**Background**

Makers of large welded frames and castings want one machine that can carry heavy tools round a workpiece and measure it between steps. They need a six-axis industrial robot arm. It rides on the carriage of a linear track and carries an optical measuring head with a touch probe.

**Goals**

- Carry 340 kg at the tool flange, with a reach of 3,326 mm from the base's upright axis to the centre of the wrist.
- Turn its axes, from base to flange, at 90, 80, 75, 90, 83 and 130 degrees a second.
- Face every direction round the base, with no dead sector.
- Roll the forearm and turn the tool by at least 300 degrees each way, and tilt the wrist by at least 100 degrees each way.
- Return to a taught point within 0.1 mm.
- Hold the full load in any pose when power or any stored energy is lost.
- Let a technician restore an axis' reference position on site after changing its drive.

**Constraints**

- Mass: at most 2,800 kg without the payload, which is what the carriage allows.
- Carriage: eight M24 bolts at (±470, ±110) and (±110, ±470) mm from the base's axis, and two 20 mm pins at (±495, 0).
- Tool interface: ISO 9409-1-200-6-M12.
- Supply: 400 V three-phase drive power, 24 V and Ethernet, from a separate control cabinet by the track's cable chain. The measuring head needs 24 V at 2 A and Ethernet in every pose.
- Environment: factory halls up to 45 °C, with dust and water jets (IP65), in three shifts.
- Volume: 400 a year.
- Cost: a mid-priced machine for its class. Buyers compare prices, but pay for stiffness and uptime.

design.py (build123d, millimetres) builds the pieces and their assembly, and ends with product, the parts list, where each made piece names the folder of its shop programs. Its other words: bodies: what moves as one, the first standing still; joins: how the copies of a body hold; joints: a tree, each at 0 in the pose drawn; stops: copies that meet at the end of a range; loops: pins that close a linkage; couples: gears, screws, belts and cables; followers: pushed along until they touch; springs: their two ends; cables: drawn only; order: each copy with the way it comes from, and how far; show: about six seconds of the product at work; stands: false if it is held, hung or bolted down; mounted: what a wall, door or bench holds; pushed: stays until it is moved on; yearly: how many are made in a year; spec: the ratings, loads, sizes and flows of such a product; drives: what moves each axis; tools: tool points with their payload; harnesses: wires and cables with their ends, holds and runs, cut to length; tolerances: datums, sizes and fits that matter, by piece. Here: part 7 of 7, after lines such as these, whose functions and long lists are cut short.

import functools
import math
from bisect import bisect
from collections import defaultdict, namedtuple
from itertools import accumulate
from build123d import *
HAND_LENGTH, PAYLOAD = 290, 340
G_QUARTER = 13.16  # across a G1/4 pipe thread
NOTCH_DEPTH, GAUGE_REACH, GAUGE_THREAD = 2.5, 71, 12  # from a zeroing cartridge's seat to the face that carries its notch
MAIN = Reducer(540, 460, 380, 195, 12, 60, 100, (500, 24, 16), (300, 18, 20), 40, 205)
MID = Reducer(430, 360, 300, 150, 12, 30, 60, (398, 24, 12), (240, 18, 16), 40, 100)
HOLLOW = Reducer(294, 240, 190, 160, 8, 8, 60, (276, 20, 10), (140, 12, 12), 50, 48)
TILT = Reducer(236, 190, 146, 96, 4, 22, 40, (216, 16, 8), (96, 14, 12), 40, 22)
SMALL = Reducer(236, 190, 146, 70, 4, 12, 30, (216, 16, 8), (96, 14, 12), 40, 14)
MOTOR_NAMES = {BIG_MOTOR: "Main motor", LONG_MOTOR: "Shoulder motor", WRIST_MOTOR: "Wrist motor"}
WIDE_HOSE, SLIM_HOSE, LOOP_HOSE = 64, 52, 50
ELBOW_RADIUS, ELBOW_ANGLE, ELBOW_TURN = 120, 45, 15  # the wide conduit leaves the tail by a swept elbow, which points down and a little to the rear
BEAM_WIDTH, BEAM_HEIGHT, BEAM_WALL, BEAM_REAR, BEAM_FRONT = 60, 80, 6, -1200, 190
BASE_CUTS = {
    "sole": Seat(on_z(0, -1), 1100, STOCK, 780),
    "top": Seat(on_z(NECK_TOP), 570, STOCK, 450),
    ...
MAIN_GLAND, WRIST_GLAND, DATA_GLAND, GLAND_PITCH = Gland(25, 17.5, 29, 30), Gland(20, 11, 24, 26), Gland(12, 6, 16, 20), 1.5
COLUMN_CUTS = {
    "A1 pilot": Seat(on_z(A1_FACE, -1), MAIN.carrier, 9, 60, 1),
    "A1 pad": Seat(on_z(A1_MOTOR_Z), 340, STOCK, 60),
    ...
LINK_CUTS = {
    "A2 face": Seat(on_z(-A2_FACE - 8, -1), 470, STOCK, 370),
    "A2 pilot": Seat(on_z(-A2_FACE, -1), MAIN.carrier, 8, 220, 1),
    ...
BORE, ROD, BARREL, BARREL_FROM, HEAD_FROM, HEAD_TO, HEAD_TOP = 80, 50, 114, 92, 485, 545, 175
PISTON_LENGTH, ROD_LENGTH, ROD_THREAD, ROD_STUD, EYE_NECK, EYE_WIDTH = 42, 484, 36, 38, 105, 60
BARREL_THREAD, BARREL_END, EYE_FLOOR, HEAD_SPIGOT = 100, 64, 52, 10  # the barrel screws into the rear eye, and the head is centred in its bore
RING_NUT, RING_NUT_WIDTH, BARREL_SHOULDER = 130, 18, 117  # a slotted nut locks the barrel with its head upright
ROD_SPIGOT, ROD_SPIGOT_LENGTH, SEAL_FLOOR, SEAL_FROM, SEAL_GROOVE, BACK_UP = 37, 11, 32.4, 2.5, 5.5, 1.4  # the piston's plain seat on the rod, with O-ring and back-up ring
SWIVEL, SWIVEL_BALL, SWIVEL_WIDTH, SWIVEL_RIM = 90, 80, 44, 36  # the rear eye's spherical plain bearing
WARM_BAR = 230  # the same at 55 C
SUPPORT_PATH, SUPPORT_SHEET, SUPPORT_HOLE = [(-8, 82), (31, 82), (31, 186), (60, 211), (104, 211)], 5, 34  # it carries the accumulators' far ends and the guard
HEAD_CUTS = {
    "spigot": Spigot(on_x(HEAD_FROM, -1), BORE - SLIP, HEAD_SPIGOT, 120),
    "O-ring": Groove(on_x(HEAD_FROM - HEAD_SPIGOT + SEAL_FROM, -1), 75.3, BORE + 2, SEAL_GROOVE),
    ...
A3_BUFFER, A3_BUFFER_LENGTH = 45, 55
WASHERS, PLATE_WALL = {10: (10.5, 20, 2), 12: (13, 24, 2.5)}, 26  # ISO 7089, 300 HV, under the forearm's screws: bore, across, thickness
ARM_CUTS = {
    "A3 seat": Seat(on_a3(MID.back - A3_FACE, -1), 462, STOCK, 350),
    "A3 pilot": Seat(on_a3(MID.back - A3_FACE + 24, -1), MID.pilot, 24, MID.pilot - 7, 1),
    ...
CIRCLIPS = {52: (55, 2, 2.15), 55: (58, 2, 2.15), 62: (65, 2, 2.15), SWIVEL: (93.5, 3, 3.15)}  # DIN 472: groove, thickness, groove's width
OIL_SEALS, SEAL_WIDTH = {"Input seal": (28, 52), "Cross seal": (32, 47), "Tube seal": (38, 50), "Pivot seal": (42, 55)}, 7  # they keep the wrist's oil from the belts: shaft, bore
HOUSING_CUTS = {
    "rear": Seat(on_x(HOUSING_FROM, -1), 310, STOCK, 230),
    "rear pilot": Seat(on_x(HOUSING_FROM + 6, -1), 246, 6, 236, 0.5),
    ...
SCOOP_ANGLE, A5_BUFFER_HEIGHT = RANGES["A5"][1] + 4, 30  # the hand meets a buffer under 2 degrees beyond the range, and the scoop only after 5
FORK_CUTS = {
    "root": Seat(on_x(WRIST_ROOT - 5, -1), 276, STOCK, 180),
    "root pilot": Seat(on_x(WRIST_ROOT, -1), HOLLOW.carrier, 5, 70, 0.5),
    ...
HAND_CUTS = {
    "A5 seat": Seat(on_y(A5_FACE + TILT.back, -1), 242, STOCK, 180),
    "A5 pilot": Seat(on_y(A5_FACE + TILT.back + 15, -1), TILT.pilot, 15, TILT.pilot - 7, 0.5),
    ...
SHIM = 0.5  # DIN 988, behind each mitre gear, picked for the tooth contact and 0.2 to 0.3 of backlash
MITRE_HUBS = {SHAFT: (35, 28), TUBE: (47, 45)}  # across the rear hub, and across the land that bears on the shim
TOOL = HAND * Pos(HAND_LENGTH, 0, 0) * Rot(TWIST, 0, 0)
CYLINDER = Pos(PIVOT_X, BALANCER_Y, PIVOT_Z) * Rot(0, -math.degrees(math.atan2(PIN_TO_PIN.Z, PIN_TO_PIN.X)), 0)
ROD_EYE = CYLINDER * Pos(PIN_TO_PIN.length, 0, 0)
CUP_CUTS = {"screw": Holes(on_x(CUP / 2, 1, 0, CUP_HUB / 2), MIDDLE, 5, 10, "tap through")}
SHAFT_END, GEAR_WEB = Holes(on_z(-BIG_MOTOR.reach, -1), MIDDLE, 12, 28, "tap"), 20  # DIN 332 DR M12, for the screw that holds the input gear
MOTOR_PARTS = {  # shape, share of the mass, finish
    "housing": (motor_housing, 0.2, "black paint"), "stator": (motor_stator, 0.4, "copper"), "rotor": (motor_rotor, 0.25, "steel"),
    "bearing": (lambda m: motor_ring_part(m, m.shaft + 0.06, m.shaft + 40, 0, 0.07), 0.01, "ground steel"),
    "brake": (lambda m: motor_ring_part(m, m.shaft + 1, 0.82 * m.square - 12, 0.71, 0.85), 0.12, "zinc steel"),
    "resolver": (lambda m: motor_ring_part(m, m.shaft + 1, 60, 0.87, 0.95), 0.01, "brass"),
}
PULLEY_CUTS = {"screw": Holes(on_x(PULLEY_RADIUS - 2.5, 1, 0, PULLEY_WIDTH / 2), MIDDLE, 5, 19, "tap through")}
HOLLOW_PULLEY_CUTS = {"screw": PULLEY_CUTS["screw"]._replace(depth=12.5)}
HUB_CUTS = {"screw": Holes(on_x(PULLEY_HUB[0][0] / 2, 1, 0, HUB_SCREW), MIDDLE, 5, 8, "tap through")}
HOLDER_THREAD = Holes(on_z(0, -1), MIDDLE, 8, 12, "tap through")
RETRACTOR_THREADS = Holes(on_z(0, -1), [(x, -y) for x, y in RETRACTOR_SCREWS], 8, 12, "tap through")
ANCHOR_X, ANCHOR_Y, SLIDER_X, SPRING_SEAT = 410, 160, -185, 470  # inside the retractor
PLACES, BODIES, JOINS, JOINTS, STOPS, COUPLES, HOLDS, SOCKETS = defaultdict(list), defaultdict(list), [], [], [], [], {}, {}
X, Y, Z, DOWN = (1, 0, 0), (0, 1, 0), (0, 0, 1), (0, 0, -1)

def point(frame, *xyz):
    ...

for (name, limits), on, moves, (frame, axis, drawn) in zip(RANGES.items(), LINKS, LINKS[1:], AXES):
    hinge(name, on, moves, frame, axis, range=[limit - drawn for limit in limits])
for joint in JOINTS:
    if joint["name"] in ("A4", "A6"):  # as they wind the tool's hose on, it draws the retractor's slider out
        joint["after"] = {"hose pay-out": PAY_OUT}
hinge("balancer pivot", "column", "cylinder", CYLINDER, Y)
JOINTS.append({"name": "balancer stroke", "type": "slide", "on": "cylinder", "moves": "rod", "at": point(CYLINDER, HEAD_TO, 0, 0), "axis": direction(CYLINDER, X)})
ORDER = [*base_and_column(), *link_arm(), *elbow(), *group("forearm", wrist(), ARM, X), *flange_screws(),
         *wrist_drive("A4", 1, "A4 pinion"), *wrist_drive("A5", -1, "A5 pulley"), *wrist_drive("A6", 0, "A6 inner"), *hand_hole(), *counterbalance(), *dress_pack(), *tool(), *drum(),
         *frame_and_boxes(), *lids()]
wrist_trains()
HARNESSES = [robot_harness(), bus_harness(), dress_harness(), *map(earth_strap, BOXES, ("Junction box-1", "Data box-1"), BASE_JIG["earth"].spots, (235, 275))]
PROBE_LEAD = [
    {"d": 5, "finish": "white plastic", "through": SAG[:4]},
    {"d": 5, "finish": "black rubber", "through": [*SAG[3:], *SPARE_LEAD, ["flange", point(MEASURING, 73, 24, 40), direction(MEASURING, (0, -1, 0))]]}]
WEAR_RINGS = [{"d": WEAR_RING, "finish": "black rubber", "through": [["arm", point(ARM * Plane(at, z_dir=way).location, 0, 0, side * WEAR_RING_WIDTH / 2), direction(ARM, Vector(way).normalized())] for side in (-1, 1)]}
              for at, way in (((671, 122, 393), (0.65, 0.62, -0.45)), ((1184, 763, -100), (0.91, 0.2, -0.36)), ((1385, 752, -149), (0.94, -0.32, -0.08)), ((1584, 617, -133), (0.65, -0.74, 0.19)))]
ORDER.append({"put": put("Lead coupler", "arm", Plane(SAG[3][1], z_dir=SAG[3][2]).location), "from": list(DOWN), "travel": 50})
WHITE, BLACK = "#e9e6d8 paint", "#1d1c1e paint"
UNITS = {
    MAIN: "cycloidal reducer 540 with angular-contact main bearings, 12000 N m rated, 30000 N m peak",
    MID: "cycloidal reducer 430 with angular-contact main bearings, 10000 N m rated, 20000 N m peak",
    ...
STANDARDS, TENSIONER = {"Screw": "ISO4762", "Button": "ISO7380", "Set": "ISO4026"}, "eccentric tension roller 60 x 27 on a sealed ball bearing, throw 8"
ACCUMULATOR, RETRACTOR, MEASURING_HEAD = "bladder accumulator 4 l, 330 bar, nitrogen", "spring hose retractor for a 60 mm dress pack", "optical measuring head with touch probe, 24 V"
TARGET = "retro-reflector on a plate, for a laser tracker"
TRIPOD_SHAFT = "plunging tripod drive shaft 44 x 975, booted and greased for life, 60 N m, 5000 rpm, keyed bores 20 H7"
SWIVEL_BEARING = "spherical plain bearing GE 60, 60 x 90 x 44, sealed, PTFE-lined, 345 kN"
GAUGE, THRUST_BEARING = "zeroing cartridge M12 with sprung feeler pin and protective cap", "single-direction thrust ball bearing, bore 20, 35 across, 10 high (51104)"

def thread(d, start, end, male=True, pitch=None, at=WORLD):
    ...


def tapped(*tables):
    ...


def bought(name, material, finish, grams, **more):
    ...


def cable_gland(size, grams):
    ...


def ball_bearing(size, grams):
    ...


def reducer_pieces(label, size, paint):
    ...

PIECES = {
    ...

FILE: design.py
    **reducer_pieces("Elbow reducer", MID, WHITE),
    **reducer_pieces("Hollow reducer", HOLLOW, WHITE),
    **reducer_pieces("Tilt reducer", TILT, WHITE),
    **reducer_pieces("Wrist reducer", SMALL, WHITE),
    "A1 input gear": bought(UNITS[MAIN], "steel", "steel", 2900),
    "A2 input gear": bought(UNITS[MAIN], "steel", "steel", 1800),
    "A3 input gear": bought(UNITS[MID], "steel", "steel", 4200),
    "Hollow reducer eccentric": bought(UNITS[HOLLOW], "steel", "steel", 1500),
    "Tilt reducer eccentric": bought(UNITS[TILT], "steel", "steel", 1100),
    "Wrist reducer eccentric": bought(UNITS[SMALL], "steel", "steel", 800),
    **{f"{label} {part}": bought(UNITS[size], "steel", finish, 1000 * share * size.kg) for size, label in MOTOR_NAMES.items() for part, (_, share, finish) in MOTOR_PARTS.items()},
    "Shaft cup": bought(TRIPOD_SHAFT, "steel", "blackened steel", 440, threads=tapped(CUP_CUTS)),
    "Drive shaft": bought(TRIPOD_SHAFT, "steel", "blackened steel", 2100),
    "Shaft boot": bought(TRIPOD_SHAFT, "rubber", "black rubber", 15),
    "Zeroing cartridge": bought(GAUGE, "steel", "blackened steel", 55, threads=[thread(12, 0, -GAUGE_THREAD)]),
    "Zeroing feeler": bought(GAUGE, "steel", "ground steel", 8),
    **ball_bearing("6304", 145), **ball_bearing("6305", 230), **ball_bearing("6007", 155), **ball_bearing("6207", 290),
    **ball_bearing("6804", 18), **ball_bearing("61907", 80), **ball_bearing("6307", 460), **ball_bearing("61920", 830),
    "Thrust bearing shaft washer": bought(THRUST_BEARING, "bearing steel", "ground steel", 23),

    "Thrust bearing housing washer": bought(THRUST_BEARING, "bearing steel", "ground steel", 14),
    "Needle bearing": bought("needle bearing HK 2020, 20 x 26 x 20, sealed", "bearing steel", "ground steel", 24),
    **{f"Circlip {bore}": bought(f"bore circlip DIN 472 {bore} x {CIRCLIPS[bore][1]}", "spring steel", "blackened steel", grams, flexible=True) for bore, grams in ((52, 8), (55, 8), (62, 11), (SWIVEL, 33))},
    **{name: bought(f"rotary shaft seal {shaft} x {bore} x {SEAL_WIDTH}, type A, FKM", "rubber", "black rubber", 18) for name, (shaft, bore) in OIL_SEALS.items()},
    "Needle seal": bought("lip sealing ring G 20 x 26 x 4 for a needle bearing", "rubber", "black rubber", 2),
    "Back-up ring": bought(f"slit back-up ring {SEAL_FLOOR} x {ROD_SPIGOT} x {BACK_UP}, PTFE", "PTFE", "white plastic", 1, flexible=True),
    "Head back-up ring": bought(f"slit back-up ring {HEAD_CUTS['O-ring'].inner} x {BORE} x {BACK_UP}, PTFE", "PTFE", "white plastic", 2, flexible=True),
    **{f"Shim {bore}": bought(f"shim ring DIN 988 {bore} x {across} x {SHIM}", "spring steel", "steel", round(bore / 15, 1)) for bore, (_, across) in MITRE_HUBS.items()},
    **{f"Washer M{size}": {"bought": f"ISO7089 M{size}"} for size in WASHERS},
    "O-ring 455": {"bought": "ORING 455x3"},
    "O-ring 355": {"bought": "ORING 355x3"},
    "O-ring 255": {"bought": "ORING 255x3"},
    "O-ring 235": {"bought": "ORING 235x3"},
    "O-ring 185": {"bought": "ORING 185x3"},
    "O-ring 165": {"bought": "ORING 165x3"},
    "O-ring 111": {"bought": "ORING 111x3"},
    "O-ring 75": {"bought": "ORING 75x3"},
    "O-ring 71": {"bought": "ORING 71x3"},
    "O-ring 67": {"bought": "ORING 67x3"},
    "O-ring 66": {"bought": "ORING 66x3"},
    "O-ring 32": {"bought": "ORING 32x3"},
    "Shaft seal": bought("rotary shaft seal 60 x 80 x 8, type A, FKM", "rubber", "black rubber", 40),
    "End cap": bought("sealing end cap 30 x 8, NBR on a steel insert", "rubber", "black rubber", 7),
    "Rod seal": bought("hydraulic rod seal 50 x 60 x 7, polyurethane u-cup, 400 bar", "rubber", "black rubber", 6),
    "Piston seal": bought("hydraulic piston seal 80 x 68 x 10, NBR, 400 bar", "rubber", "black rubber", 16),
    "Rod wiper": bought("hydraulic wiper 50 x 58 x 5, polyurethane", "rubber", "black rubber", 3),
    "Piston band": bought("guide tape 9.7 x 1.5, bronze-filled PTFE, cut for an 80 bore", "PTFE", "#8a5a2b plastic", 9, flexible=True),
    "Rod band": bought("guide tape 9.7 x 1.5, bronze-filled PTFE, cut for a 50 rod", "PTFE", "#8a5a2b plastic", 6, flexible=True),
    "Bonded seal M30": bought("bonded seal M30, 31 x 39 x 2, steel with an NBR lip", "steel", "zinc steel", 6),
    "Bonded seal G": bought("bonded seal G1/4, 13.7 x 20.6 x 2, steel with an NBR lip", "steel", "zinc steel", 2),
    "Stem grommet": bought(f"rubber bush 26 x {SUPPORT_HOLE}, flanged", "rubber", "black rubber", 6),
    "Key": bought("round-ended key 6 x 6 x 20", "steel C45", "bright steel", 5),
    "Low key": bought("round-ended low key 6 x 4 x 18", "steel C45", "bright steel", 3),
    "Tool pin": bought("hardened dowel pin 12 m6 x 24, steel, ISO 8734", "bearing steel", "ground steel", 21),
    "Pulley": bought("timing pulley AT10, 22 teeth, 25 mm belt, flanged, bore 20 H7, keyway", "steel", "steel", 750, threads=tapped(PULLEY_CUTS)),
    "Plain pulley": bought("timing pulley AT10, 22 teeth, 25 mm belt, bore 20 H7, keyway", "steel", "steel", 720, threads=tapped(PULLEY_CUTS)),
    "Hollow pulley": bought("timing pulley AT10, 22 teeth, 25 mm belt, bore 35 H7, keyway", "steel", "steel", 570, threads=tapped(HOLLOW_PULLEY_CUTS)),
    "Hub pulley": bought("timing pulley AT10, 22 teeth, 25 mm belt, with hub, bore 35 H7, keyway", "steel", "steel", 680, threads=tapped(HUB_CUTS)),
    "Tension hub": bought(TENSIONER, "steel", "zinc steel", 100),
    "Tension roller": bought(TENSIONER, "steel", "zinc steel", 260),
    "Belt 380": bought("timing belt AT10, 25 wide, endless, 380 long", "rubber", "black rubber", 61, flexible=True),
    "Belt 660": bought("timing belt AT10, 25 wide, endless, 660 long", "rubber", "black rubber", 106, flexible=True),
    "Belt 860": bought("timing belt AT10, 25 wide, endless, 860 long", "rubber", "black rubber", 138, flexible=True),
    "Swivel outer ring": bought(SWIVEL_BEARING, "bearing steel", "ground steel", 470),
    "Swivel inner ring": bought(SWIVEL_BEARING, "bearing steel", "ground steel", 560),
    "Ring nut": bought("slotted lock nut KM 20, M100 x 2, 130 x 18, DIN 981", "steel", "blackened steel", 700, threads=[thread(BARREL_THREAD, 0, RING_NUT_WIDTH, False)]),
    "Rod bush": bought("plain bush 50 x 60 x 60, bronze with graphite plugs", "bronze", "bronze", 450),
    "Accumulator shell": bought(ACCUMULATOR, "steel", BLACK, 10000, threads=[thread(30, 0, -22)]),
    "Accumulator bladder": bought(ACCUMULATOR, "rubber", "black rubber", 400),
    "Pressure gauge": bought("back-entry pressure gauge 63, 0 to 400 bar, G1/4", "stainless steel", "stainless steel", 220, threads=[thread(G_QUARTER, 0, -12)]),
    "Bellows": bought("rod bellows 52 x 104, 40 to 400 long", "rubber", "black rubber", 300, flexible=True),
    "Oil plug": bought("screw plug DIN908 M18x1.5, steel, hexagon socket 8, with sealing ring", "mild steel S235", "zinc steel", 32, threads=[thread(18, 0, -12)]),
    "Lifting plug": bought("collar screw M24x20 for a lifting thread", "steel", "blackened steel", 160, threads=[thread(24, 0, -20)]),
    "Blanking plug": bought("headless blanking plug M18x1.5 x 10, parallel thread coated with sealant", "mild steel S235", "zinc steel", 16, threads=[thread(18, 0, -10)]),
    "Pressure plug": bought("hydraulic blanking plug M18x1.5 with captive seal, 400 bar", "steel", "zinc steel", 34, threads=[thread(18, 0, -12)]),
    "Burst plug": bought("burst disc plug M18x1.5 with captive seal, opens at 330 bar", "steel", "zinc steel", 50, threads=[thread(18, 0, -12)]),
    "Fill valve": bought("filling coupling M18x1.5 with check valve, cap and captive seal, 400 bar", "steel", "blackened steel", 80, threads=[thread(18, 0, -12)]),
    "Breather": bought("sintered breather M10", "brass", "brass", 12, threads=[thread(10, 0, -10)]),
    "Short shoulder screw": bought("shoulder screw 8 x 16, M6, ISO 7379, 12.9", "steel", "blackened steel", 13, threads=[thread(6, 0, -11)]),
    "Sealing washer": bought("bonded sealing washer M6, 6.4 x 12 x 1.6", "steel", "zinc steel", 1),
    "Wrist buffer": bought(f"polyurethane stop buffer 40 x {A5_BUFFER_HEIGHT}, M10 stud", "rubber", "black rubber", 60, threads=[thread(10, 0, -14)]),
    "Elbow buffer": bought(f"polyurethane stop buffer {A3_BUFFER} x {A3_BUFFER_LENGTH}, M12 stud", "rubber", "black rubber", 140, threads=[thread(12, 0, -18)]),
    "Wide holder": bought(f"hinged conduit clamp {WIDE_HOSE}, M8 insert", "PA6", "black plastic", 90, threads=tapped({"foot": HOLDER_THREAD})),
    "Conduit elbow": bought(f"swept {ELBOW_ANGLE} degree conduit elbow {WIDE_HOSE}, with a ribbed spigot", "rubber", "black rubber", 150),
    "Swivel holder": bought(f"hinged conduit clamp {SLIM_HOSE} on a ball foot, which the screw in its M8 insert locks", "PA6", "black plastic", 120, threads=tapped({"foot": HOLDER_THREAD})),
    "Slim holder": bought(f"hinged conduit clamp {SLIM_HOSE}, M8 insert", "PA6", "black plastic", 90, threads=tapped({"foot": HOLDER_THREAD})),
    "Slim grommet": bought(f"conduit grommet {SLIM_HOSE}", "rubber", "black rubber", 45),
    "Main gland": cable_gland(MAIN_GLAND, 70),
    "Wrist gland": cable_gland(WRIST_GLAND, 45),
    "Data gland": cable_gland(DATA_GLAND, 16),
    "Bulkhead socket": bought("power inlet: heavy-duty bulkhead connector, size 24B, six coded modules, 690 V 40 A, with flange gasket", "aluminium", "grey paint", 350),
    "Data socket": bought("screened panel socket M17, 6 pins, for 24 V and 100 Mbit/s Ethernet, with O-ring", "brass", "nickel", 45, threads=[thread(20, 0, -12, pitch=GLAND_PITCH)]),
    "Retractor housing": bought(RETRACTOR, "PA6", "#8b8a8e plastic", 5500, threads=tapped({"feet": RETRACTOR_THREADS})),
    "Retractor slider": bought(RETRACTOR, "PA6", "black plastic", 100),
    "Retractor coil": bought(RETRACTOR, "spring steel", "steel", 600),
    "Sensor body": bought(MEASURING_HEAD, "aluminium", "#77786f paint", 1600),
    "Scanner head": bought(MEASURING_HEAD, "ABS", "#e0a030 plastic", 700),
    "Scanner window": bought(MEASURING_HEAD, "glass", "#2a2018 plastic", 4),
    "Scanner boot": bought(MEASURING_HEAD, "rubber", "black rubber", 15),
    "Clamp knob": bought(MEASURING_HEAD, "PA6", "black plastic", 12),
    "Camera": bought(MEASURING_HEAD, "aluminium", "#2c2c30 paint", 800),
    "Target plate": bought(TARGET, "aluminium", "#85887f paint", 130),
    "Target prism": bought(TARGET, "glass", "#3c4044 plastic", 8),
    "Tool plug": bought("rectangular blanking grommet for a 38 x 20 hole", "rubber", "black rubber", 12),
    "Beam cap": bought(f"ribbed end plug for {BEAM_HEIGHT} x {BEAM_WIDTH} x {BEAM_WALL} box section", "LDPE", "black plastic", 28),
    "Touch probe": bought(MEASURING_HEAD, "aluminium", "#5c1830 paint", 300),
    "Lead coupler": bought("in-line coupler for the touch probe's lead", "ABS", "white plastic", 20),
    "Loop holder": bought(f"hinged cable clamp {LOOP_HOSE}, M8 insert", "PA6", "black plastic", 80, threads=tapped({"foot": HOLDER_THREAD})),
    "Lock nut M12": {"bought": "ISO7040 M12"},
    # Cap screws are 12.9, button screws 10.9. All threads but the earth screws' take medium thread lock, which also seals them.
    **{name: {"bought": f"{STANDARDS[name.split()[0]]} {name.split()[-1]}"} for name in PLACES if "crew M" in name},
}
PIECES["Main motor rotor"]["threads"] = PIECES["Shoulder motor rotor"]["threads"] = tapped({"end": SHAFT_END})
DRIVES = [  # joint, motor, its number, rated and peak torque at the joint, speed
    ("A1", "Main", 1, 8100, 24000, 90), ("A2", "Shoulder", 1, 11850, 28000, 80), ("A3", "Main", 2, 9700, 20000, 75),
    ("A4", "Wrist", 1, 2550, 6000, 90), ("A5", "Wrist", 2, 2200, 4000, 83), ("A6", "Wrist", 3, 1650, 3000, 130),
]
product = {
    "name": "Heavy six-axis industrial robot arm",
    "yearly": 400,
    "pieces": PIECES,
    "bodies": dict(BODIES),
    # the seats that centre a reducer or the fork's cover are gauged
    "tolerances": {piece: {"features": [{"at": point(table[name].at.location, 0, 0, table[name].height / 2), "d": table[name].d, "size": "H8"} for name in names]}
                   for piece, table, *names in (("Base frame", BASE_CUTS, "pilot"), ("Rotating column", COLUMN_CUTS, "A1 pilot", "A2 pilot"), ("Link arm", LINK_CUTS, "A2 pilot", "A3 pilot"),
                                                ("Arm housing", ARM_CUTS, "A3 pilot"), ("Wrist housing", HOUSING_CUTS, "front pilot"),
                                                ("Wrist fork", FORK_CUTS, "root pilot", "cover bore"), ("Tilting housing", HAND_CUTS, "A5 pilot", "A6 pilot"))},
    "joins": JOINS,
    "joints": JOINTS,
    "loops": [{"between": ["rod", "link arm"], "at": point(ROD_EYE, 0, 0, 0), "axis": list(Y)}],
    "stops": STOPS,
    "couples": COUPLES,
    "followers": [{"joint": "trailing stop", "between": ["Stop slider-1", "Rotating column-1"], "pushed": True}],
    # The spring of A2 is the accumulators' nitrogen, by way of the oil. Only the bellows that stretches with the rod is listed
    "springs": [{"copy": "Bellows-1", "from": ["cylinder", point(CYLINDER, HEAD_TO, 0, 0)], "to": ["rod", point(ROD_EYE, -EYE_NECK, 0, 0)]},
                {"copy": "Retractor coil-1", **{side: [body, point(PLACES["Retractor coil"][0], 0, 0, z)] for side, body, z in (("from", "hose slider", SLIDER_X), ("to", "arm", SPRING_SEAT))}}],
    # The A6 motor also turns with A5
    "drives": [{"joint": joint, "by": [f"{kind} motor stator-{k}", f"{kind} motor rotor-{k}"], "rated": rated, "peak": peak, "speed": speed, "brake": True,
                **({"with": "A4"} if joint in ("A5", "A6") else {})} for joint, kind, k, rated, peak, speed in DRIVES],
    "tools": [{"on": "Tool flange-1", "at": point(TOOL, 0, 0, 0), "payload_kg": PAYLOAD}],
    # Supplies, all from the controller's cabinet, which is left out. Its stop button cuts the drives and drops the brakes.
    #   X30, 3 x 400 V from six inverters: 24 A (80 A peak) for A1 and A3, 31 A (80 A) for A2, 10 A (33 A) for each of A4 to A6, by the cables to M1 to M6
    #   X30, 24 V from the brake outputs: 1.5 A for each brake, to the same plugs; its PE contact earths the motor box, and straps lead on to the base and the data box
    #   X31, 24 V, 0.5 A, and 100 Mbit/s Ethernet: the resolver board, which makes 12 V, 5 V and 3.3 V and reads each resolver and thermistor (J1 to J6, to R1 to R6)
    #   dress pack, 24 V, 2 A, and Ethernet: the measuring head
    "harnesses": HARNESSES,
    "cables": PROBE_LEAD + WEAR_RINGS,
    "order": ORDER,
    "show": [
        {"move": {"A1": -20, "A2": 14, "A3": -22, "A4": 30, "A5": 30, "A6": -60, "hose pay-out": 40}, "seconds": 1.2},
        {"move": {"A1": -50, "A2": -45, "A3": -15, "A4": 90, "A5": -60, "A6": 30, "hose pay-out": 120}, "seconds": 1.7},
        {"move": {"A1": -85, "A2": 32, "A3": -48, "A4": 10, "A5": 62, "A6": 120, "hose pay-out": 120}, "seconds": 1.8},
        {"move": {"A1": 0, "A2": 0, "A3": 0, "A4": 0, "A5": 0, "A6": 0, "hose pay-out": 0}, "seconds": 1.6},
    ],
    "stands": False,
    "mounted": ["Base frame-1"],
    "spec": {"grams": 2510000, "volts": 400, "ip": 65, "mates": [["Tool flange-1", "PCD 200"]],
             "loads": [{"on": "Tool flange-1", "newtons": round(9.81 * PAYLOAD), "way": list(DOWN), "at": point(TOOL, 0, 0, 0)}, {"in": "Barrel-1", "bar": WARM_BAR}]},
}
